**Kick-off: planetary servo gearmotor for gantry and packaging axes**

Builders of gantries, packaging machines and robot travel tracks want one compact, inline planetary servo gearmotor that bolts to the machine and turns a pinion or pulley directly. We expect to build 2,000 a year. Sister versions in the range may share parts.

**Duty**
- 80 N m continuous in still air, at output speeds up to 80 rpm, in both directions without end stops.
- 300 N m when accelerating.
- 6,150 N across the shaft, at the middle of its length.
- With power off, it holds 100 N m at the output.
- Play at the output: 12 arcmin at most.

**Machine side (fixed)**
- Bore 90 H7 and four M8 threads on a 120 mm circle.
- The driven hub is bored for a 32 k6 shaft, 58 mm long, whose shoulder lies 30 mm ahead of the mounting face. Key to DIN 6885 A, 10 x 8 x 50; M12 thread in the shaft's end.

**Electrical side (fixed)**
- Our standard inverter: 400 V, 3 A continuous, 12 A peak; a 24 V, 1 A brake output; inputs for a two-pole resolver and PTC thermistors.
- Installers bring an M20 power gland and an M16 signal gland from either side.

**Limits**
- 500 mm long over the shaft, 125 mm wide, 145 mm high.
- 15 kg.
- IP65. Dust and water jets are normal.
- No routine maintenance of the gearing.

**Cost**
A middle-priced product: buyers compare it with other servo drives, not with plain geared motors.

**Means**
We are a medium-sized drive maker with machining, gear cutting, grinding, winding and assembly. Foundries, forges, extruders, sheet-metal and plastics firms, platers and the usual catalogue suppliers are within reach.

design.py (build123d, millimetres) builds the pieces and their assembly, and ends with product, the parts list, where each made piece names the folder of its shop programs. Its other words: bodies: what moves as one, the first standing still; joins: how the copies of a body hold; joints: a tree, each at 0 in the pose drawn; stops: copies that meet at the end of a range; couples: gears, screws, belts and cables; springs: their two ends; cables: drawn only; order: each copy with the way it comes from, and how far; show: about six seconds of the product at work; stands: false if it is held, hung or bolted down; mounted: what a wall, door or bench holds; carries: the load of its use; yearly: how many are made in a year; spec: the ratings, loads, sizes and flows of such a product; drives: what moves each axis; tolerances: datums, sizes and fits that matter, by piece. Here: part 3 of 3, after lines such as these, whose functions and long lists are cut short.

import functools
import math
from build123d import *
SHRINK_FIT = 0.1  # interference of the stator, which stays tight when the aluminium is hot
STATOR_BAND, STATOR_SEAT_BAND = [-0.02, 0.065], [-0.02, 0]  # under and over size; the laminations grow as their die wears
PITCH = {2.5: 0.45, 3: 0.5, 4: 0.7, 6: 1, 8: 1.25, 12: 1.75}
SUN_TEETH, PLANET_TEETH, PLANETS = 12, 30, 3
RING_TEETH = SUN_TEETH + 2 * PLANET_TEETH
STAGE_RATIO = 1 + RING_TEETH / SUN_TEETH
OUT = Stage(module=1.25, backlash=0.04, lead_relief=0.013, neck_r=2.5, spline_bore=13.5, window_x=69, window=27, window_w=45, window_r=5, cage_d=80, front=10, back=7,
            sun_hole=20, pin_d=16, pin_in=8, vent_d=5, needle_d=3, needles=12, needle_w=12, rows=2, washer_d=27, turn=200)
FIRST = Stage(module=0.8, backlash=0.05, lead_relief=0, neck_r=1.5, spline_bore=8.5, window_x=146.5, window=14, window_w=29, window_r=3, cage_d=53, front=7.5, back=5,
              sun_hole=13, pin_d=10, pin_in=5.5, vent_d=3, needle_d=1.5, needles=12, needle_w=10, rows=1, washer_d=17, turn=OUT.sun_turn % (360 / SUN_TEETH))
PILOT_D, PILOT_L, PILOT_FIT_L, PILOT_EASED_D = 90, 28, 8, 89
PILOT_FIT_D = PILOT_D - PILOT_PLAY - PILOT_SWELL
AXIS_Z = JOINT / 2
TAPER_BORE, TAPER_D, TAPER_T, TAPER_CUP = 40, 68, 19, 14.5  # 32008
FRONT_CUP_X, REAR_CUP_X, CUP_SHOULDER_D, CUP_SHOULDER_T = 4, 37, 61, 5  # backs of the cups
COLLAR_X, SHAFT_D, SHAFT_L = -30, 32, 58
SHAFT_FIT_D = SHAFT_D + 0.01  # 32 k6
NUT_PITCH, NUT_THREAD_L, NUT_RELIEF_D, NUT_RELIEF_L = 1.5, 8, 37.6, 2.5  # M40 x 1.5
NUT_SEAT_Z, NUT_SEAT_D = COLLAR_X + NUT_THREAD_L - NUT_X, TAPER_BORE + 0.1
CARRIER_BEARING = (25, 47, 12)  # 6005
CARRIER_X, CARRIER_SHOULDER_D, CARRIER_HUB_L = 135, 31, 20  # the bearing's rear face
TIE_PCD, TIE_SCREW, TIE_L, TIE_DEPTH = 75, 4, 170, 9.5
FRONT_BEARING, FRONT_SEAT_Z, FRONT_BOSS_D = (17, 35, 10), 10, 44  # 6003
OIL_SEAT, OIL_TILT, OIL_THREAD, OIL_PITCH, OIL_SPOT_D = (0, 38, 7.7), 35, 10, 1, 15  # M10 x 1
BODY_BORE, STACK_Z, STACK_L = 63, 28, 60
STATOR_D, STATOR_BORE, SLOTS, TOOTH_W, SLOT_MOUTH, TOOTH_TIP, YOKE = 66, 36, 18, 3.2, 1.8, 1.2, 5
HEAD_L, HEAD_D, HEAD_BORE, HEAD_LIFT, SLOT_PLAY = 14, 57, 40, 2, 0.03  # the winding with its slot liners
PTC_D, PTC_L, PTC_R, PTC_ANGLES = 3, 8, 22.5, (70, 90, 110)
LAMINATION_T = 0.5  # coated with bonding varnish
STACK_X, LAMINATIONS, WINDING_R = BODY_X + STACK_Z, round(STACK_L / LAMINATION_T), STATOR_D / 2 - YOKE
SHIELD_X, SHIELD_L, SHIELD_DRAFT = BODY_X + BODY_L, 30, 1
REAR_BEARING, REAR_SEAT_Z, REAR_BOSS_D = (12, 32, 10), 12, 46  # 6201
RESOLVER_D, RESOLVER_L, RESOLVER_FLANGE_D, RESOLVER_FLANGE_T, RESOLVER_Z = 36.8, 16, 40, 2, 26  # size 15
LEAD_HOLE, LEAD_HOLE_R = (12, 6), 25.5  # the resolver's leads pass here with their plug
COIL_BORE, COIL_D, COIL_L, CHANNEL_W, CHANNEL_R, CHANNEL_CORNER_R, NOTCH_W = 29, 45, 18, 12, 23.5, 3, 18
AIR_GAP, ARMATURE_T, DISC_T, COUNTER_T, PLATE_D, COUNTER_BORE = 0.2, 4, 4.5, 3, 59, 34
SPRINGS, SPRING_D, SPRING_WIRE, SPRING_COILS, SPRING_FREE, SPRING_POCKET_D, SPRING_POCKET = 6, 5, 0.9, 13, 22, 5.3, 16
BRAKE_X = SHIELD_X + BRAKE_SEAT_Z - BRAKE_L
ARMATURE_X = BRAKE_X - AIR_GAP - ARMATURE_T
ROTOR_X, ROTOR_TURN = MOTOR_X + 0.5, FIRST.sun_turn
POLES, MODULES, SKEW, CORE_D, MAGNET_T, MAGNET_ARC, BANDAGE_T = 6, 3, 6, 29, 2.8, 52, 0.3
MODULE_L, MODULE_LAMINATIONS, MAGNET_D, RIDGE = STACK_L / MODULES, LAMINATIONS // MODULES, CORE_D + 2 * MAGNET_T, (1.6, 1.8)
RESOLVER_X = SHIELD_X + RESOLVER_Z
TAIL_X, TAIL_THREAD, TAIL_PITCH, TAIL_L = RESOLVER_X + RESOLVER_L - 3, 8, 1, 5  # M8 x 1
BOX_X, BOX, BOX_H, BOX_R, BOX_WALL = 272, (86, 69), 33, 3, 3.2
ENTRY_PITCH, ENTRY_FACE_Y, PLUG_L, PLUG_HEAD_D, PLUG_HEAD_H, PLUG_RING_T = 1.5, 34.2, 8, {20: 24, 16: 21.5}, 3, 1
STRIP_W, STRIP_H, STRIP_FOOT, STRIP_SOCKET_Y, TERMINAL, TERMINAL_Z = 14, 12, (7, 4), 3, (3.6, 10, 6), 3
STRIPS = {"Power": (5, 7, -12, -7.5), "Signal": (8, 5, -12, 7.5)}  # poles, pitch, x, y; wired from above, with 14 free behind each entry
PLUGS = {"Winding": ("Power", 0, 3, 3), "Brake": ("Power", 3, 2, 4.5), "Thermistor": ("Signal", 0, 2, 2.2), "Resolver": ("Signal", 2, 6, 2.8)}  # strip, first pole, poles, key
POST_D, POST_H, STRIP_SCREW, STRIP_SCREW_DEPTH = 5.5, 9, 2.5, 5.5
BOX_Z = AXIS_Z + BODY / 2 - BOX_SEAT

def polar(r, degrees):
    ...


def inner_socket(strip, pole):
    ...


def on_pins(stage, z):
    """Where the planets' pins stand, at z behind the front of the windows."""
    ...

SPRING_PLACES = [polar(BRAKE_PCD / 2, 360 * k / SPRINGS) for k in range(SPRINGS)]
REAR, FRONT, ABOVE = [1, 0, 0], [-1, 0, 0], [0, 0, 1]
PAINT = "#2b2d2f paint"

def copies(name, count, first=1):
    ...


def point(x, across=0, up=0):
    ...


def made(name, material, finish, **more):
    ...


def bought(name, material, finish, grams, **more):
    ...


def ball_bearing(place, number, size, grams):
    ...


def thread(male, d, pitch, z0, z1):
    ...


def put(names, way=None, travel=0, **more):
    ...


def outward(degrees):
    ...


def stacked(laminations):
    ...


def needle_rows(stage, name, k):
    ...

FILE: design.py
def planet_steps(stage, name, carrier):
    """Each planet carries its caged needles, and its washers greased into their recesses, into its window; then its pin is pressed in from behind."""
    packs, fitting = [], []
    for k in range(1, PLANETS + 1):
        pack = f"{name.lower()} planet pack {k}"
        packs.append({"group": pack, "steps": [put(f"{name} planet-{k}"), put(f"{name} thrust washer-{k}", FRONT, 10), *[put(row, REAR, 30) for row in needle_rows(stage, name, k)],
                                               put(f"{name} thrust washer-{k + PLANETS}", REAR, 10)]})
        fitting += [put("@" + pack, outward(stage.turn + 360 * (k - 1) / PLANETS), stage.cage_d / 2 + 5), put(f"{name} planet pin-{k}", REAR, stage.pin_l + 5)]
    return packs, [put(carrier), *fitting]


def planet_joints(stage, name, carrier):
    return [{"name": f"{name} planet {k}", "type": "hinge", "on": carrier, "moves": f"{name} planet {k}", "at": list(place.position), "axis": REAR}
            for k, place in enumerate(on_pins(stage, stage.window / 2), 1)]


def planet_couples(name, housing, carrier, sun_joint):
    """The planets roll in the standing ring, and the sun rolls on the planets."""
    return [*[{"follows": f"{name.lower()} planet {k}", "drive": carrier, "ratio": -RING_TEETH / PLANET_TEETH, "between": [f"{name} planet-{k}", housing], "planet": True}
              for k in range(1, PLANETS + 1)],
            {"follows": sun_joint, "drive": carrier, "ratio": STAGE_RATIO, "between": [f"{name} sun-1", f"{name} planet-1"], "planet": True}]


def wire(d, colour, points):
    return {"d": d, "finish": colour + " plastic", "through": [["frame", point(*place), list(way)] for place, way in points]}


def lead(d, colour, start, strip, pole, top):
    """From its start in the motor up through the opening, forward under the lid, and down through its plug into its pole's inner socket."""
    (rise_x, rise_y, _), (socket_x, y), bend = start[-1][0], inner_socket(strip, pole), 3.4 * d
    x, floor = BOX_X + socket_x, BOX_Z - AXIS_Z + POST_H + TERMINAL_Z + 1.5
    return wire(d, colour, [*start, ((rise_x, rise_y, top - bend), ABOVE), ((rise_x - bend, rise_y, top), FRONT), ((x + bend, y, top), FRONT),
                            ((x, y, top - bend), (0, 0, -1)), ((x, y, floor), (0, 0, -1))])


HEAD_X = STACK_X + STACK_L + HEAD_L
PTC_AT = [polar(PTC_R, a) for a in PTC_ANGLES]
from_winding = lambda y: [((HEAD_X, y, 26), REAR), ((HEAD_X + 6, y, 33), ABOVE)]
from_thermistor = lambda k, y: [((HEAD_X, *PTC_AT[k]), REAR), ((HEAD_X + 8, y, 36), ABOVE)]
from_coil = lambda y: [((BRAKE_X + 2, y, COIL_D / 2), ABOVE), ((BRAKE_X + 2, y, 37), ABOVE)]
from_resolver = lambda y: [((RESOLVER_X + 11, y, math.sqrt((RESOLVER_D / 2) ** 2 - y * y)), ABOVE), ((RESOLVER_X + 4, y, LEAD_HOLE_R), FRONT),
                           ((SHIELD_X, y, LEAD_HOLE_R), FRONT), ((SHIELD_X - 10, y, LEAD_HOLE_R + 10), ABOVE)]

output_packs, output_steps = planet_steps(OUT, "Output", "Output shaft-1")
first_packs, first_steps = planet_steps(FIRST, "First", "First carrier-1")
STATOR_STACK, ROTOR_STACK = copies("Stator lamination", LAMINATIONS), copies("Rotor lamination", LAMINATIONS)
MODULE_STACKS = [ROTOR_STACK[k:k + MODULE_LAMINATIONS] for k in range(0, LAMINATIONS, MODULE_LAMINATIONS)]
RESOLVER = "frameless resolver size 15, 2 poles, 7 V 7 kHz, ratio 0.5"
TAPER = "taper roller bearing 32008, 40 x 68 x 19"
POWER_ROW, SIGNAL_ROW = "spring terminal row 5 x 2.5 mm2, top entry, pitch 7, 500 V, 24 A", "spring terminal row 8 x 1.5 mm2, top entry, pitch 5, 250 V"

product = {
    "name": "Planetary servo gearmotor",
    "yearly": 2000,
    "pieces": {
        **made("Main housing", "ductile iron", PAINT),  # both housings are EN-GJS-700-2, for their teeth
        **made("First-stage housing", "ductile iron", PAINT),
        **made("Output shaft", "alloy steel 42CrMo4", "ground steel", threads=thread(True, TAPER_BORE, NUT_PITCH, 0, NUT_THREAD_L)),
        **made("Ring nut", "steel C45", "ground steel", threads=thread(False, TAPER_BORE, NUT_PITCH, 0, NUT_SEAT_Z)),
        **made("Output planet", "case-hardening steel 16MnCr5", "ground steel"),
        **made("First planet", "case-hardening steel 16MnCr5", "ground steel"),
        **made("Output sun", "case-hardening steel 16MnCr5", "ground steel"),
        **made("First sun", "case-hardening steel 16MnCr5", "ground steel"),
        **made("Output planet pin", "bearing steel 100Cr6", "ground steel"),
        **made("First planet pin", "bearing steel 100Cr6", "ground steel"),
        **made("Output thrust washer", "spring steel", "blackened steel"),
        **made("First thrust washer", "spring steel", "blackened steel"),
        **made("First carrier", "alloy steel 42CrMo4", "steel"),
        **made("Motor flange", "aluminium A356", PAINT),
        **made("Motor body", "aluminium 6063-T6", PAINT),
        **made("Rear shield", "aluminium A356", PAINT),
        **made("Rear cover", "aluminium A380", PAINT),
        **made("Stator lamination", "electrical steel M400-50A", "steel"),
        **made("Rotor lamination", "electrical steel M400-50A", "steel"),
        **made("Rotor shaft", "steel C45", "ground steel", threads=thread(True, TAIL_THREAD, TAIL_PITCH, TAIL_X - ROTOR_X, TAIL_X + TAIL_L - ROTOR_X)),
        **made("Front balancing cup", "free-cutting steel 11SMnPb30", "steel"),
        **made("Balancing cup", "free-cutting steel 11SMnPb30", "steel"),
        **made("Resolver clamp", "mild steel S235", "zinc steel"),
        **made("Brake body", "free-cutting steel 11SMnPb30", "zinc steel"),
        **made("Brake armature", "mild steel S235", "ground steel"),
        **made("Brake counterplate", "mild steel S235", "ground steel"),
        **made("Brake hub", "alloy steel 42CrMo4", "steel"),
        **made("Brake sleeve", "free-cutting steel 11SMnPb30", "steel"),
        **made("Brake spring", "spring steel", "steel"),
        **made("Terminal box", "aluminium A380", PAINT),
        **made("Box lid", "aluminium A380", PAINT),
        **made("Lid gasket", "rubber NBR", "black rubber"),
        **made("Base gasket", "rubber NBR", "black rubber"),
        **made("Rating label", "PET", "#c9c6c0 plastic"),
        "Taper bearing cup": bought(TAPER, "bearing steel 100Cr6", "ground steel", 89),
        "Taper bearing cone": bought(TAPER, "bearing steel 100Cr6", "ground steel", 181),
        **ball_bearing("Carrier", "6005 C3", CARRIER_BEARING, 78),
        **ball_bearing("Front", "6003-2Z C3", FRONT_BEARING, 39),
        **ball_bearing("Rear", "6201-2Z C3", REAR_BEARING, 37),
        "Output needle set": bought("needle roller bearing, roller and cage assembly K 16 x 22 x 12", "bearing steel 100Cr6", "bright steel", 10),
        "First needle set": bought("needle roller bearing, roller and cage assembly K 10 x 13 x 10", "bearing steel 100Cr6", "bright steel", 1.6),
        "Output seal": bought("rotary shaft seal 55 x 80 x 8, type AS, fkm", "rubber FKM", "black rubber", 36),
        "Input seal": bought("rotary shaft seal 15 x 26 x 7, type AS, fkm", "rubber FKM", "brown rubber", 6),
        "Nut O-ring": {"bought": "ORING 37x1.5"},
        "Housing O-ring": {"bought": "ORING 94x1.5"},
        "Flange O-ring": {"bought": "ORING 75x1.5"},
        "Body O-ring": {"bought": "ORING 63.5x1.5"},
        "Cover O-ring": {"bought": "ORING 60x1.5"},
        "Housing circlip": bought("bore circlip DIN 472 47 x 1.75, groove 49.5 x 1.85", "spring steel", "blackened steel", 6.5),
        "Carrier circlip": bought("shaft circlip DIN 471 25 x 1.2, groove 23.9 x 1.3", "spring steel", "blackened steel", 1.8),
        "Shield circlip": bought("bore circlip DIN 472 32 x 1.2, groove 33.7 x 1.3", "spring steel", "blackened steel", 2.2),
        "Wave spring": bought("wave spring washer for bearing 6202, 34.6 x 29 x 0.4, 3 high when free, 60 N", "spring steel", "bright steel", 0.9, flexible=True),
        "Output key": bought("parallel key DIN6885 A 10 x 8 x 50, steel C45", "steel C45", "steel", 30),
        "Hub key": bought("parallel key DIN6885 A 5 x 5 x 12, steel C45", "steel C45", "steel", 2.1),
        "Housing screw": {"bought": "ISO4762 M8x20", "finish": PAINT},
        "Motor stud": {"bought": "ROD M6x24", "finish": PAINT},  # a stud with a plain middle
        "Motor nut": {"bought": "ISO4032 M6", "finish": PAINT},
        "Oil plug": bought("screw plug DIN908 M10x1, steel, hexagon socket 5", "mild steel S235", PAINT, 7.3, threads=thread(True, OIL_THREAD, OIL_PITCH, -1.5, -8)),
        "Oil plug ring": bought("flat sealing ring DIN 7603 10 x 13.5 x 1, copper, for M10", "copper", PAINT, 0.5),
        "Stator winding": bought("enamelled copper wire 0.6, class F, 67 turns a slot, with liners and tape; three-phase winding, 400 V, 2.4 A", "copper", "copper", 350),
        "Magnet": bought("arc magnet NdFeB N42SH, R17.3 x 2.8 x 20", "neodymium", "nickel", 6),
        "Rotor bandage": bought("glass and epoxy banding tape 0.3", "glass fibre", "#b9a662 plastic", 4),
        "Thermistor": bought("PTC thermistor DIN 44081, 150 C", "ceramic", "black plastic", 0.3),
        "Brake coil": bought("potted brake coil 24 V DC 14 W, class H, 1300 turns of 0.28", "copper", "copper", 92),
        "Brake disc": bought("lined brake disc 46.5 x 4.5, ground to 0.02; steel core, bonded organic friction linings, friction 0.4, to 250 C", "steel", "brown plastic", 34),
        "Brake screw": {"bought": "ISO4762 M3x40"},
        "Tie screw": bought("through-bolt M4 x 170, socket head, 8.8", "steel", "blackened steel", 18, threads=thread(True, TIE_SCREW, PITCH[TIE_SCREW], 20 - TIE_L, -TIE_L)),
        "Resolver stator": bought(RESOLVER, "electrical steel M270-35A", "steel", 62),
        "Resolver rotor": bought(RESOLVER, "electrical steel M270-35A", "copper", 24),
        "Resolver nut": {"bought": "ISO4035 M8x1"},
        "Clamp screw": {"bought": "ISO4762 M3x8"},
        "Cover screw": {"bought": "ISO4762 M3x20", "finish": PAINT},
        "Box screw": {"bought": "ISO4762 M4x10"},
        "Power strip": bought(POWER_ROW, "PA6 V0", "grey plastic", 6),
        "Power terminal": bought(POWER_ROW, "brass", "brass", 1.4),
        "Signal strip": bought(SIGNAL_ROW, "PA6 V0", "grey plastic", 6),
        "Signal terminal": bought(SIGNAL_ROW, "brass", "brass", 1.4),
        **{f"{name} plug": bought(f"keyed plug for the terminal row, {poles} poles, pitch {STRIPS[strip][1]}, with crimp pins", "PA6 V0", "orange plastic", 0.4 * poles)
           for name, (strip, _, poles, _) in PLUGS.items()},
        "Strip screw": {"bought": "ISO4762 M2.5x8"},
        "Earth washer": {"bought": "ISO7089 M4"},
        "Earth lock washer": bought("spring lock washer M4, DIN 127 B, 4.1 x 7.6 x 0.9", "spring steel", "zinc steel", 0.2),
        "Earth screw": {"bought": "ISO4762 M4x20"},
        "Plug seal M20": bought("sealing washer M20 x 1, nbr", "rubber NBR", "black rubber", 0.2),
        "Plug seal M16": bought("sealing washer M16 x 1, nbr", "rubber NBR", "black rubber", 0.2),
        "Blanking plug M20": bought("blanking plug M20 x 1.5, polyamide, IP68", "PA6", PAINT, 3, threads=thread(True, 20, ENTRY_PITCH, -1, -PLUG_L)),
        "Blanking plug M16": bought("blanking plug M16 x 1.5, polyamide, IP68", "PA6", PAINT, 2.2, threads=thread(True, 16, ENTRY_PITCH, -1, -PLUG_L)),
        "Lid screw": {"bought": "ISO4017 M4x12", "finish": PAINT},
    },
    # The brake disc also slides 0.1 on its hub; needles, balls, rollers and thrust washers run at speeds of their own
    "bodies": {
        "frame": ["Main housing-1"],
        "output": ["Output shaft-1", "Output key-1", "Ring nut-1", "Nut O-ring-1", *copies("Taper bearing cone", 2), *copies("Output planet pin", PLANETS), *copies("Output thrust washer", 2 * PLANETS)],
        **{f"output planet {k}": [f"Output planet-{k}", *needle_rows(OUT, "Output", k)] for k in range(1, PLANETS + 1)},
        "first carrier": ["First carrier-1", "Output sun-1", "Carrier bearing inner ring-1", "Carrier circlip-1", *copies("First planet pin", PLANETS), *copies("First thrust washer", 2 * PLANETS)],
        **{f"first planet {k}": [f"First planet-{k}", *needle_rows(FIRST, "First", k)] for k in range(1, PLANETS + 1)},
        "rotor": ["Rotor shaft-1", "First sun-1", *ROTOR_STACK, *copies("Magnet", MODULES * POLES), "Rotor bandage-1", "Front balancing cup-1", "Balancing cup-1",
                  "Front bearing inner ring-1", "Rear bearing inner ring-1", "Hub key-1", "Brake hub-1", "Brake disc-1", "Resolver rotor-1", "Resolver nut-1"],
        "armature": ["Brake armature-1"],
    },
    "joins": [
        *[[name, "Main housing-1", "press"] for name in ("Output seal-1", *copies("Taper bearing cup", 2))],
        *[[name, "Output shaft-1", "press"] for name in ("Output key-1", *copies("Taper bearing cone", 2), *copies("Output planet pin", PLANETS))],
        *[[name, "First carrier-1", "press"] for name in ("Output sun-1", "Carrier bearing inner ring-1", *copies("First planet pin", PLANETS))],
        *[[name, "Rotor shaft-1", "press"] for name in ("First sun-1", *ROTOR_STACK, "Front balancing cup-1", "Balancing cup-1", "Front bearing inner ring-1",
                                                        "Rear bearing inner ring-1", "Hub key-1", "Brake hub-1")],
        *[[name, "Motor body-1", "press"] for name in STATOR_STACK],
        *[[*pair, "glue"] for stack in (STATOR_STACK, *MODULE_STACKS) for pair in zip(stack, stack[1:])],
        *[[f"Magnet-{k + 1}", MODULE_STACKS[k // POLES][MODULE_LAMINATIONS // 2], "glue"] for k in range(MODULES * POLES)],
        ["Rotor bandage-1", "Magnet-7", "glue"],
        *[[name, "Stator winding-1", "glue"] for name in (STATOR_STACK[0], STATOR_STACK[-1], *copies("Thermistor", len(PTC_ANGLES)))],  # impregnating resin
        ["Input seal-1", "Motor flange-1", "press"], ["Rear bearing outer ring-1", "Rear shield-1", "press"],
        ["Brake coil-1", "Brake body-1", "glue"], ["Rating label-1", "Motor body-1", "glue"],
        *[[f"{name} plug-1", f"{strip} strip-1", "press"] for name, (strip, *_) in PLUGS.items()],
        # Threadlocker
        *[[name, "First-stage housing-1", "glue"] for name in copies("Motor stud", 4)],
        *[[name, "Rear shield-1", "glue"] for name in (*copies("Brake screw", 3), *copies("Clamp screw", 3))],
        ["Ring nut-1", "Output shaft-1", "glue"], ["Resolver nut-1", "Rotor shaft-1", "glue"],
        ["Housing circlip-1", "First-stage housing-1", "snap"], ["Carrier circlip-1", "First carrier-1", "snap"], ["Shield circlip-1", "Rear shield-1", "snap"],
    ],
    "joints": [
        {"name": "output", "type": "hinge", "on": "frame", "moves": "output", "at": point((FRONT_CUP_X + REAR_CUP_X) / 2), "axis": REAR},
        *planet_joints(OUT, "output", "output"),
        {"name": "first carrier", "type": "hinge", "on": "frame", "moves": "first carrier", "at": point(CARRIER_X - CARRIER_BEARING[2] / 2), "axis": REAR},
        *planet_joints(FIRST, "first", "first carrier"),
        {"name": "rotor", "type": "hinge", "on": "frame", "moves": "rotor", "at": point(STACK_X + STACK_L / 2), "axis": REAR},
        {"name": "brake release", "type": "slide", "on": "frame", "moves": "armature", "at": point(ARMATURE_X), "axis": REAR, "range": [0, AIR_GAP]},
    ],
    "stops": [{"joint": "brake release", "at": 0, "between": ["Brake armature-1", "Brake disc-1"]},
              {"joint": "brake release", "at": AIR_GAP, "between": ["Brake armature-1", "Brake body-1"]}],
    "couples": [*planet_couples("Output", "Main housing-1", "output", "first carrier"), *planet_couples("First", "First-stage housing-1", "first carrier", "rotor")],
    "springs": [{"copy": f"Brake spring-{k}", "from": ["frame", point(BRAKE_X + SPRING_POCKET, *place)], "to": ["armature", point(BRAKE_X - AIR_GAP, *place)]}
                for k, place in enumerate(SPRING_PLACES, 1)],
    # 2 N m and 7.6 N m at the rotor, times 49 and 0.97 for each stage; 4500 rpm / 49 = 92 rpm
    "drives": [{"joint": "output", "by": ["Stator winding-1", "Magnet-7"], "rated": 92, "peak": 350, "speed": 551, "brake": True}],
    # The inverter stands in its own cabinet, with the fuses and the current limit. Its cables come in through glands, which the installer puts in place of two plugs.
    # Motor: inverter U, V, W, 400 V, 2.4 A and 9.6 A peak; power strip 1 to 3; three 0.75 mm2 leads to the winding, whose star point is inside it.
    # Brake: the inverter's brake output, 24 V DC, 0.57 A; power strip 4 and 5; two leads to the coil. A stop or a loss of power drops the brake.
    # Thermistors: the inverter's TF input, 2.5 V, 1 mA; signal strip 1 and 2; three beads in series, which trip the drive at 150 C.
    # Resolver: the inverter's resolver input, 7 V, 7 kHz, 50 mA; signal strip 3 to 8; reference, sine and cosine pairs.
    # Earth: the protective conductor's lug goes under the earth screw's washers, on the box's bare post. That screw's thread is in the motor body,
    # and the box stands on the body with bare, milled faces.
    "cables": [
        *[lead(1.6, colour, from_winding(-5.8 + 1.7 * k), "Power", k, 70.5 - 1.8 * k) for k, colour in enumerate(("black", "brown", "grey"))],
        *[lead(1.1, colour, from_coil(1.2 * k - 0.6), "Power", 3 + k, 64.5 - 1.3 * k) for k, colour in enumerate(("red", "blue"))],
        lead(0.8, "black", from_thermistor(0, 5.5), "Signal", 0, 71),
        lead(0.8, "black", from_thermistor(2, 1), "Signal", 1, 70),
        *[wire(0.8, "yellow", [((HEAD_X, *PTC_AT[k]), REAR), ((HEAD_X + 4, (PTC_AT[k][0] + PTC_AT[k + 1][0]) / 2, PTC_R - 0.7), (0, -1, 0)), ((HEAD_X, *PTC_AT[k + 1]), FRONT)]) for k in (0, 1)],
        *[lead(1, colour, from_resolver(y), "Signal", 2 + k, 68.5 - 1.2 * k)
          for k, (colour, y) in enumerate(zip(("pink", "white", "red", "black", "yellow", "blue"), (-4, -2.9, -1.8, 4, 2.9, 1.8)))],
    ],
    "order": [
        *output_packs,
        {"group": "output carrier", "steps": [*output_steps, put("Taper bearing cone-2", FRONT, 150)]},
        put("Main housing-1"),
        put("Taper bearing cup-1", FRONT, 40),
        put("Taper bearing cup-2", REAR, 70),
        put("@output carrier", REAR, 200),
        put("Taper bearing cone-1", FRONT, 100),
        put("Nut O-ring-1", FRONT, 80),
        put("Ring nut-1", FRONT, 80),
        put("Output seal-1", FRONT, 75),
        *first_packs,
        {"group": "first carrier", "steps": [*first_steps, put("Output sun-1", FRONT, 25)]},
        {"group": "first stage", "steps": [
            put("First-stage housing-1"),
            put(["Carrier bearing outer ring-1", "Carrier bearing inner ring-1"], FRONT, 45),
            put("Housing circlip-1", FRONT, 30),
            put("@first carrier", REAR, 105),
            put("Carrier circlip-1", FRONT, 60),
            put("Housing O-ring-1", FRONT, 35),
            put(copies("Motor stud", 4), REAR, 15)]},
        put("@first stage", REAR, 40),
        put(copies("Housing screw", 4), REAR, 25),
        {"group": "stator", "steps": [*stacked(STATOR_STACK), put("Stator winding-1", in_place="wound"), put(copies("Thermistor", 3), REAR, 12)]},
        *[{"group": f"rotor module {m + 1}", "steps": [*stacked(stack), *[put(f"Magnet-{m * POLES + k + 1}", outward((m - 1) * SKEW + 360 * k / POLES), 10) for k in range(POLES)]]}
          for m, stack in enumerate(MODULE_STACKS)],
        {"group": "rotor", "steps": [
            put("Rotor shaft-1"),
            *[put(f"@rotor module {m + 1}", REAR, 160) for m in range(MODULES)],
            put("Front balancing cup-1", FRONT, 50),
            put("Balancing cup-1", REAR, 95),
            put("Rotor bandage-1", in_place="wound"),
            put("Hub key-1", outward(ROTOR_TURN), 10),
            put("Brake hub-1", REAR, 75),
            put("First sun-1", FRONT, 20),
            put(["Front bearing outer ring-1", "Front bearing inner ring-1"], FRONT, 45)]},
        {"group": "brake", "steps": [
            put("Rear shield-1"),
            put("Brake body-1", FRONT, 20),
            put("Brake coil-1", FRONT, 25),
            put(copies("Brake spring", SPRINGS), FRONT, 20),
            put("Brake armature-1", FRONT, 15),
            put(copies("Brake sleeve", 3), FRONT, 15),
            put("Brake disc-1", FRONT, 15),
            put("Brake counterplate-1", FRONT, 15),
            put(copies("Brake screw", 3), FRONT, 45),
            put("Body O-ring-2", FRONT, 30),
            put("Cover O-ring-1", REAR, 15)]},
        # The rear end is built on the rotor in the open. The disc is seen onto its hub, with the brake lifted, before the bearing is pressed in;
        # then the resolver's plug is passed through the shield, and the leads are laid in the brake's channel.
        {"group": "rotor unit", "steps": [
            put("@rotor"),
            put("@brake", REAR, 75),
            put(["Rear bearing outer ring-1", "Rear bearing inner ring-1"], REAR, 40),
            put("Shield circlip-1", REAR, 30),
            put(["Resolver rotor-1", "Resolver stator-1"], REAR, 30),
            put("Resolver nut-1", REAR, 10),
            put("Resolver clamp-1", REAR, 20),
            put(copies("Clamp screw", 3), REAR, 15)]},
        {"group": "stator body", "steps": [put("Motor body-1"), put("@stator", FRONT, 110)]},
        {"group": "motor", "steps": [
            put("Motor flange-1"),
            put("Input seal-1", FRONT, 20),
            put("Wave spring-1", REAR, 20),
            put("Body O-ring-1", REAR, 15),
            put("Flange O-ring-1", FRONT, 15),
            put("@stator body", REAR, 20),
            put("@rotor unit", REAR, 175),  # the channel comes to lie under the opening, where the plugs are lifted out
            put(copies("Tie screw", 4), REAR, 175),
            put("Rear cover-1", REAR, 20),
            put(copies("Cover screw", 4), REAR, 25),
            put("Base gasket-1", ABOVE, 10),
            put("Terminal box-1", ABOVE, 15),
            put(copies("Box screw", 4), ABOVE, 45),
            *[put([f"{name} strip-1", *copies(f"{name} terminal", STRIPS[name][0])], ABOVE, 30) for name in STRIPS],
            put(copies("Strip screw", 4), ABOVE, 35),
            put([f"{name} plug-1" for name in PLUGS], ABOVE, 20),
            put("Earth washer-1", ABOVE, 25),
            put("Earth lock washer-1", ABOVE, 25),
            put("Earth screw-1", ABOVE, 45),
            *[put([f"{name} M20-{k}", f"{name} M16-{k}"], (0, side, 0), 15) for k, side in ((1, -1), (2, 1)) for name in ("Plug seal", "Blanking plug")],
            put("Lid gasket-1", ABOVE, 10),
            put("Box lid-1", ABOVE, 10),
            put(copies("Lid screw", 4), ABOVE, 15),
            *[put(f"Motor nut-{k + 1}", outward(45 + 90 * k), 15) for k in range(4)]]},
        put("@motor", REAR, 40),
        # 0.2 litre of polyglycol oil 220 goes in here, for life
        put("Oil plug ring-1", (math.sin(math.radians(OIL_TILT)), 0, math.cos(math.radians(OIL_TILT))), 15),
        put("Oil plug-1", (math.sin(math.radians(OIL_TILT)), 0, math.cos(math.radians(OIL_TILT))), 20),
        put("Output key-1", outward(OUT.turn), 15),
        put("Rating label-1", (0, -1, 0), 10),
    ],
    "show": [{"move": {"brake release": AIR_GAP}, "seconds": 0.3}, {"move": {"output": 180}, "seconds": 1.3}, {"move": {"output": 360}, "seconds": 1.3},
             {"move": {"output": 0}, "seconds": 2.6}, {"move": {"brake release": 0}, "seconds": 0.3}],
    "carries": [{"on": ["Output shaft-1"], "newtons": 6150}],
    "stands": False,
    "mounted": ["Main housing-1"],
    "tolerances": {
        "Main housing": {"features": [{"at": [PILOT_FIT_D / 2, 0, -PILOT_FIT_L / 2], "size": "js6"}]},
        "Output shaft": {"features": [{"at": [-SHAFT_FIT_D / 2, 0, -SHAFT_L / 2], "size": "js6"}]},
        "Motor body": {"features": [{"at": [(STATOR_D - SHRINK_FIT) / 2, 0, STACK_Z + STACK_L / 2], "size": STATOR_SEAT_BAND}]},
        "Stator lamination": {"features": [{"at": [STATOR_D / 2, 0, LAMINATION_T / 2], "size": STATOR_BAND}]},
    },
    "spec": {
        "grams": 12000,
        "size": [452, 110, 130],
        "volts": 400,
        "ip": 65,
        "mates": [["Main housing-1", "PCD 120"], ["Output shaft-1", "M12"]],
        "loads": [{"on": "Output shaft-1", "newtons": 6150, "way": [0, 0, -1], "at": point(COLLAR_X - SHAFT_L / 2)}, {"joint": "output", "newton_metres": 300}],
    },
}
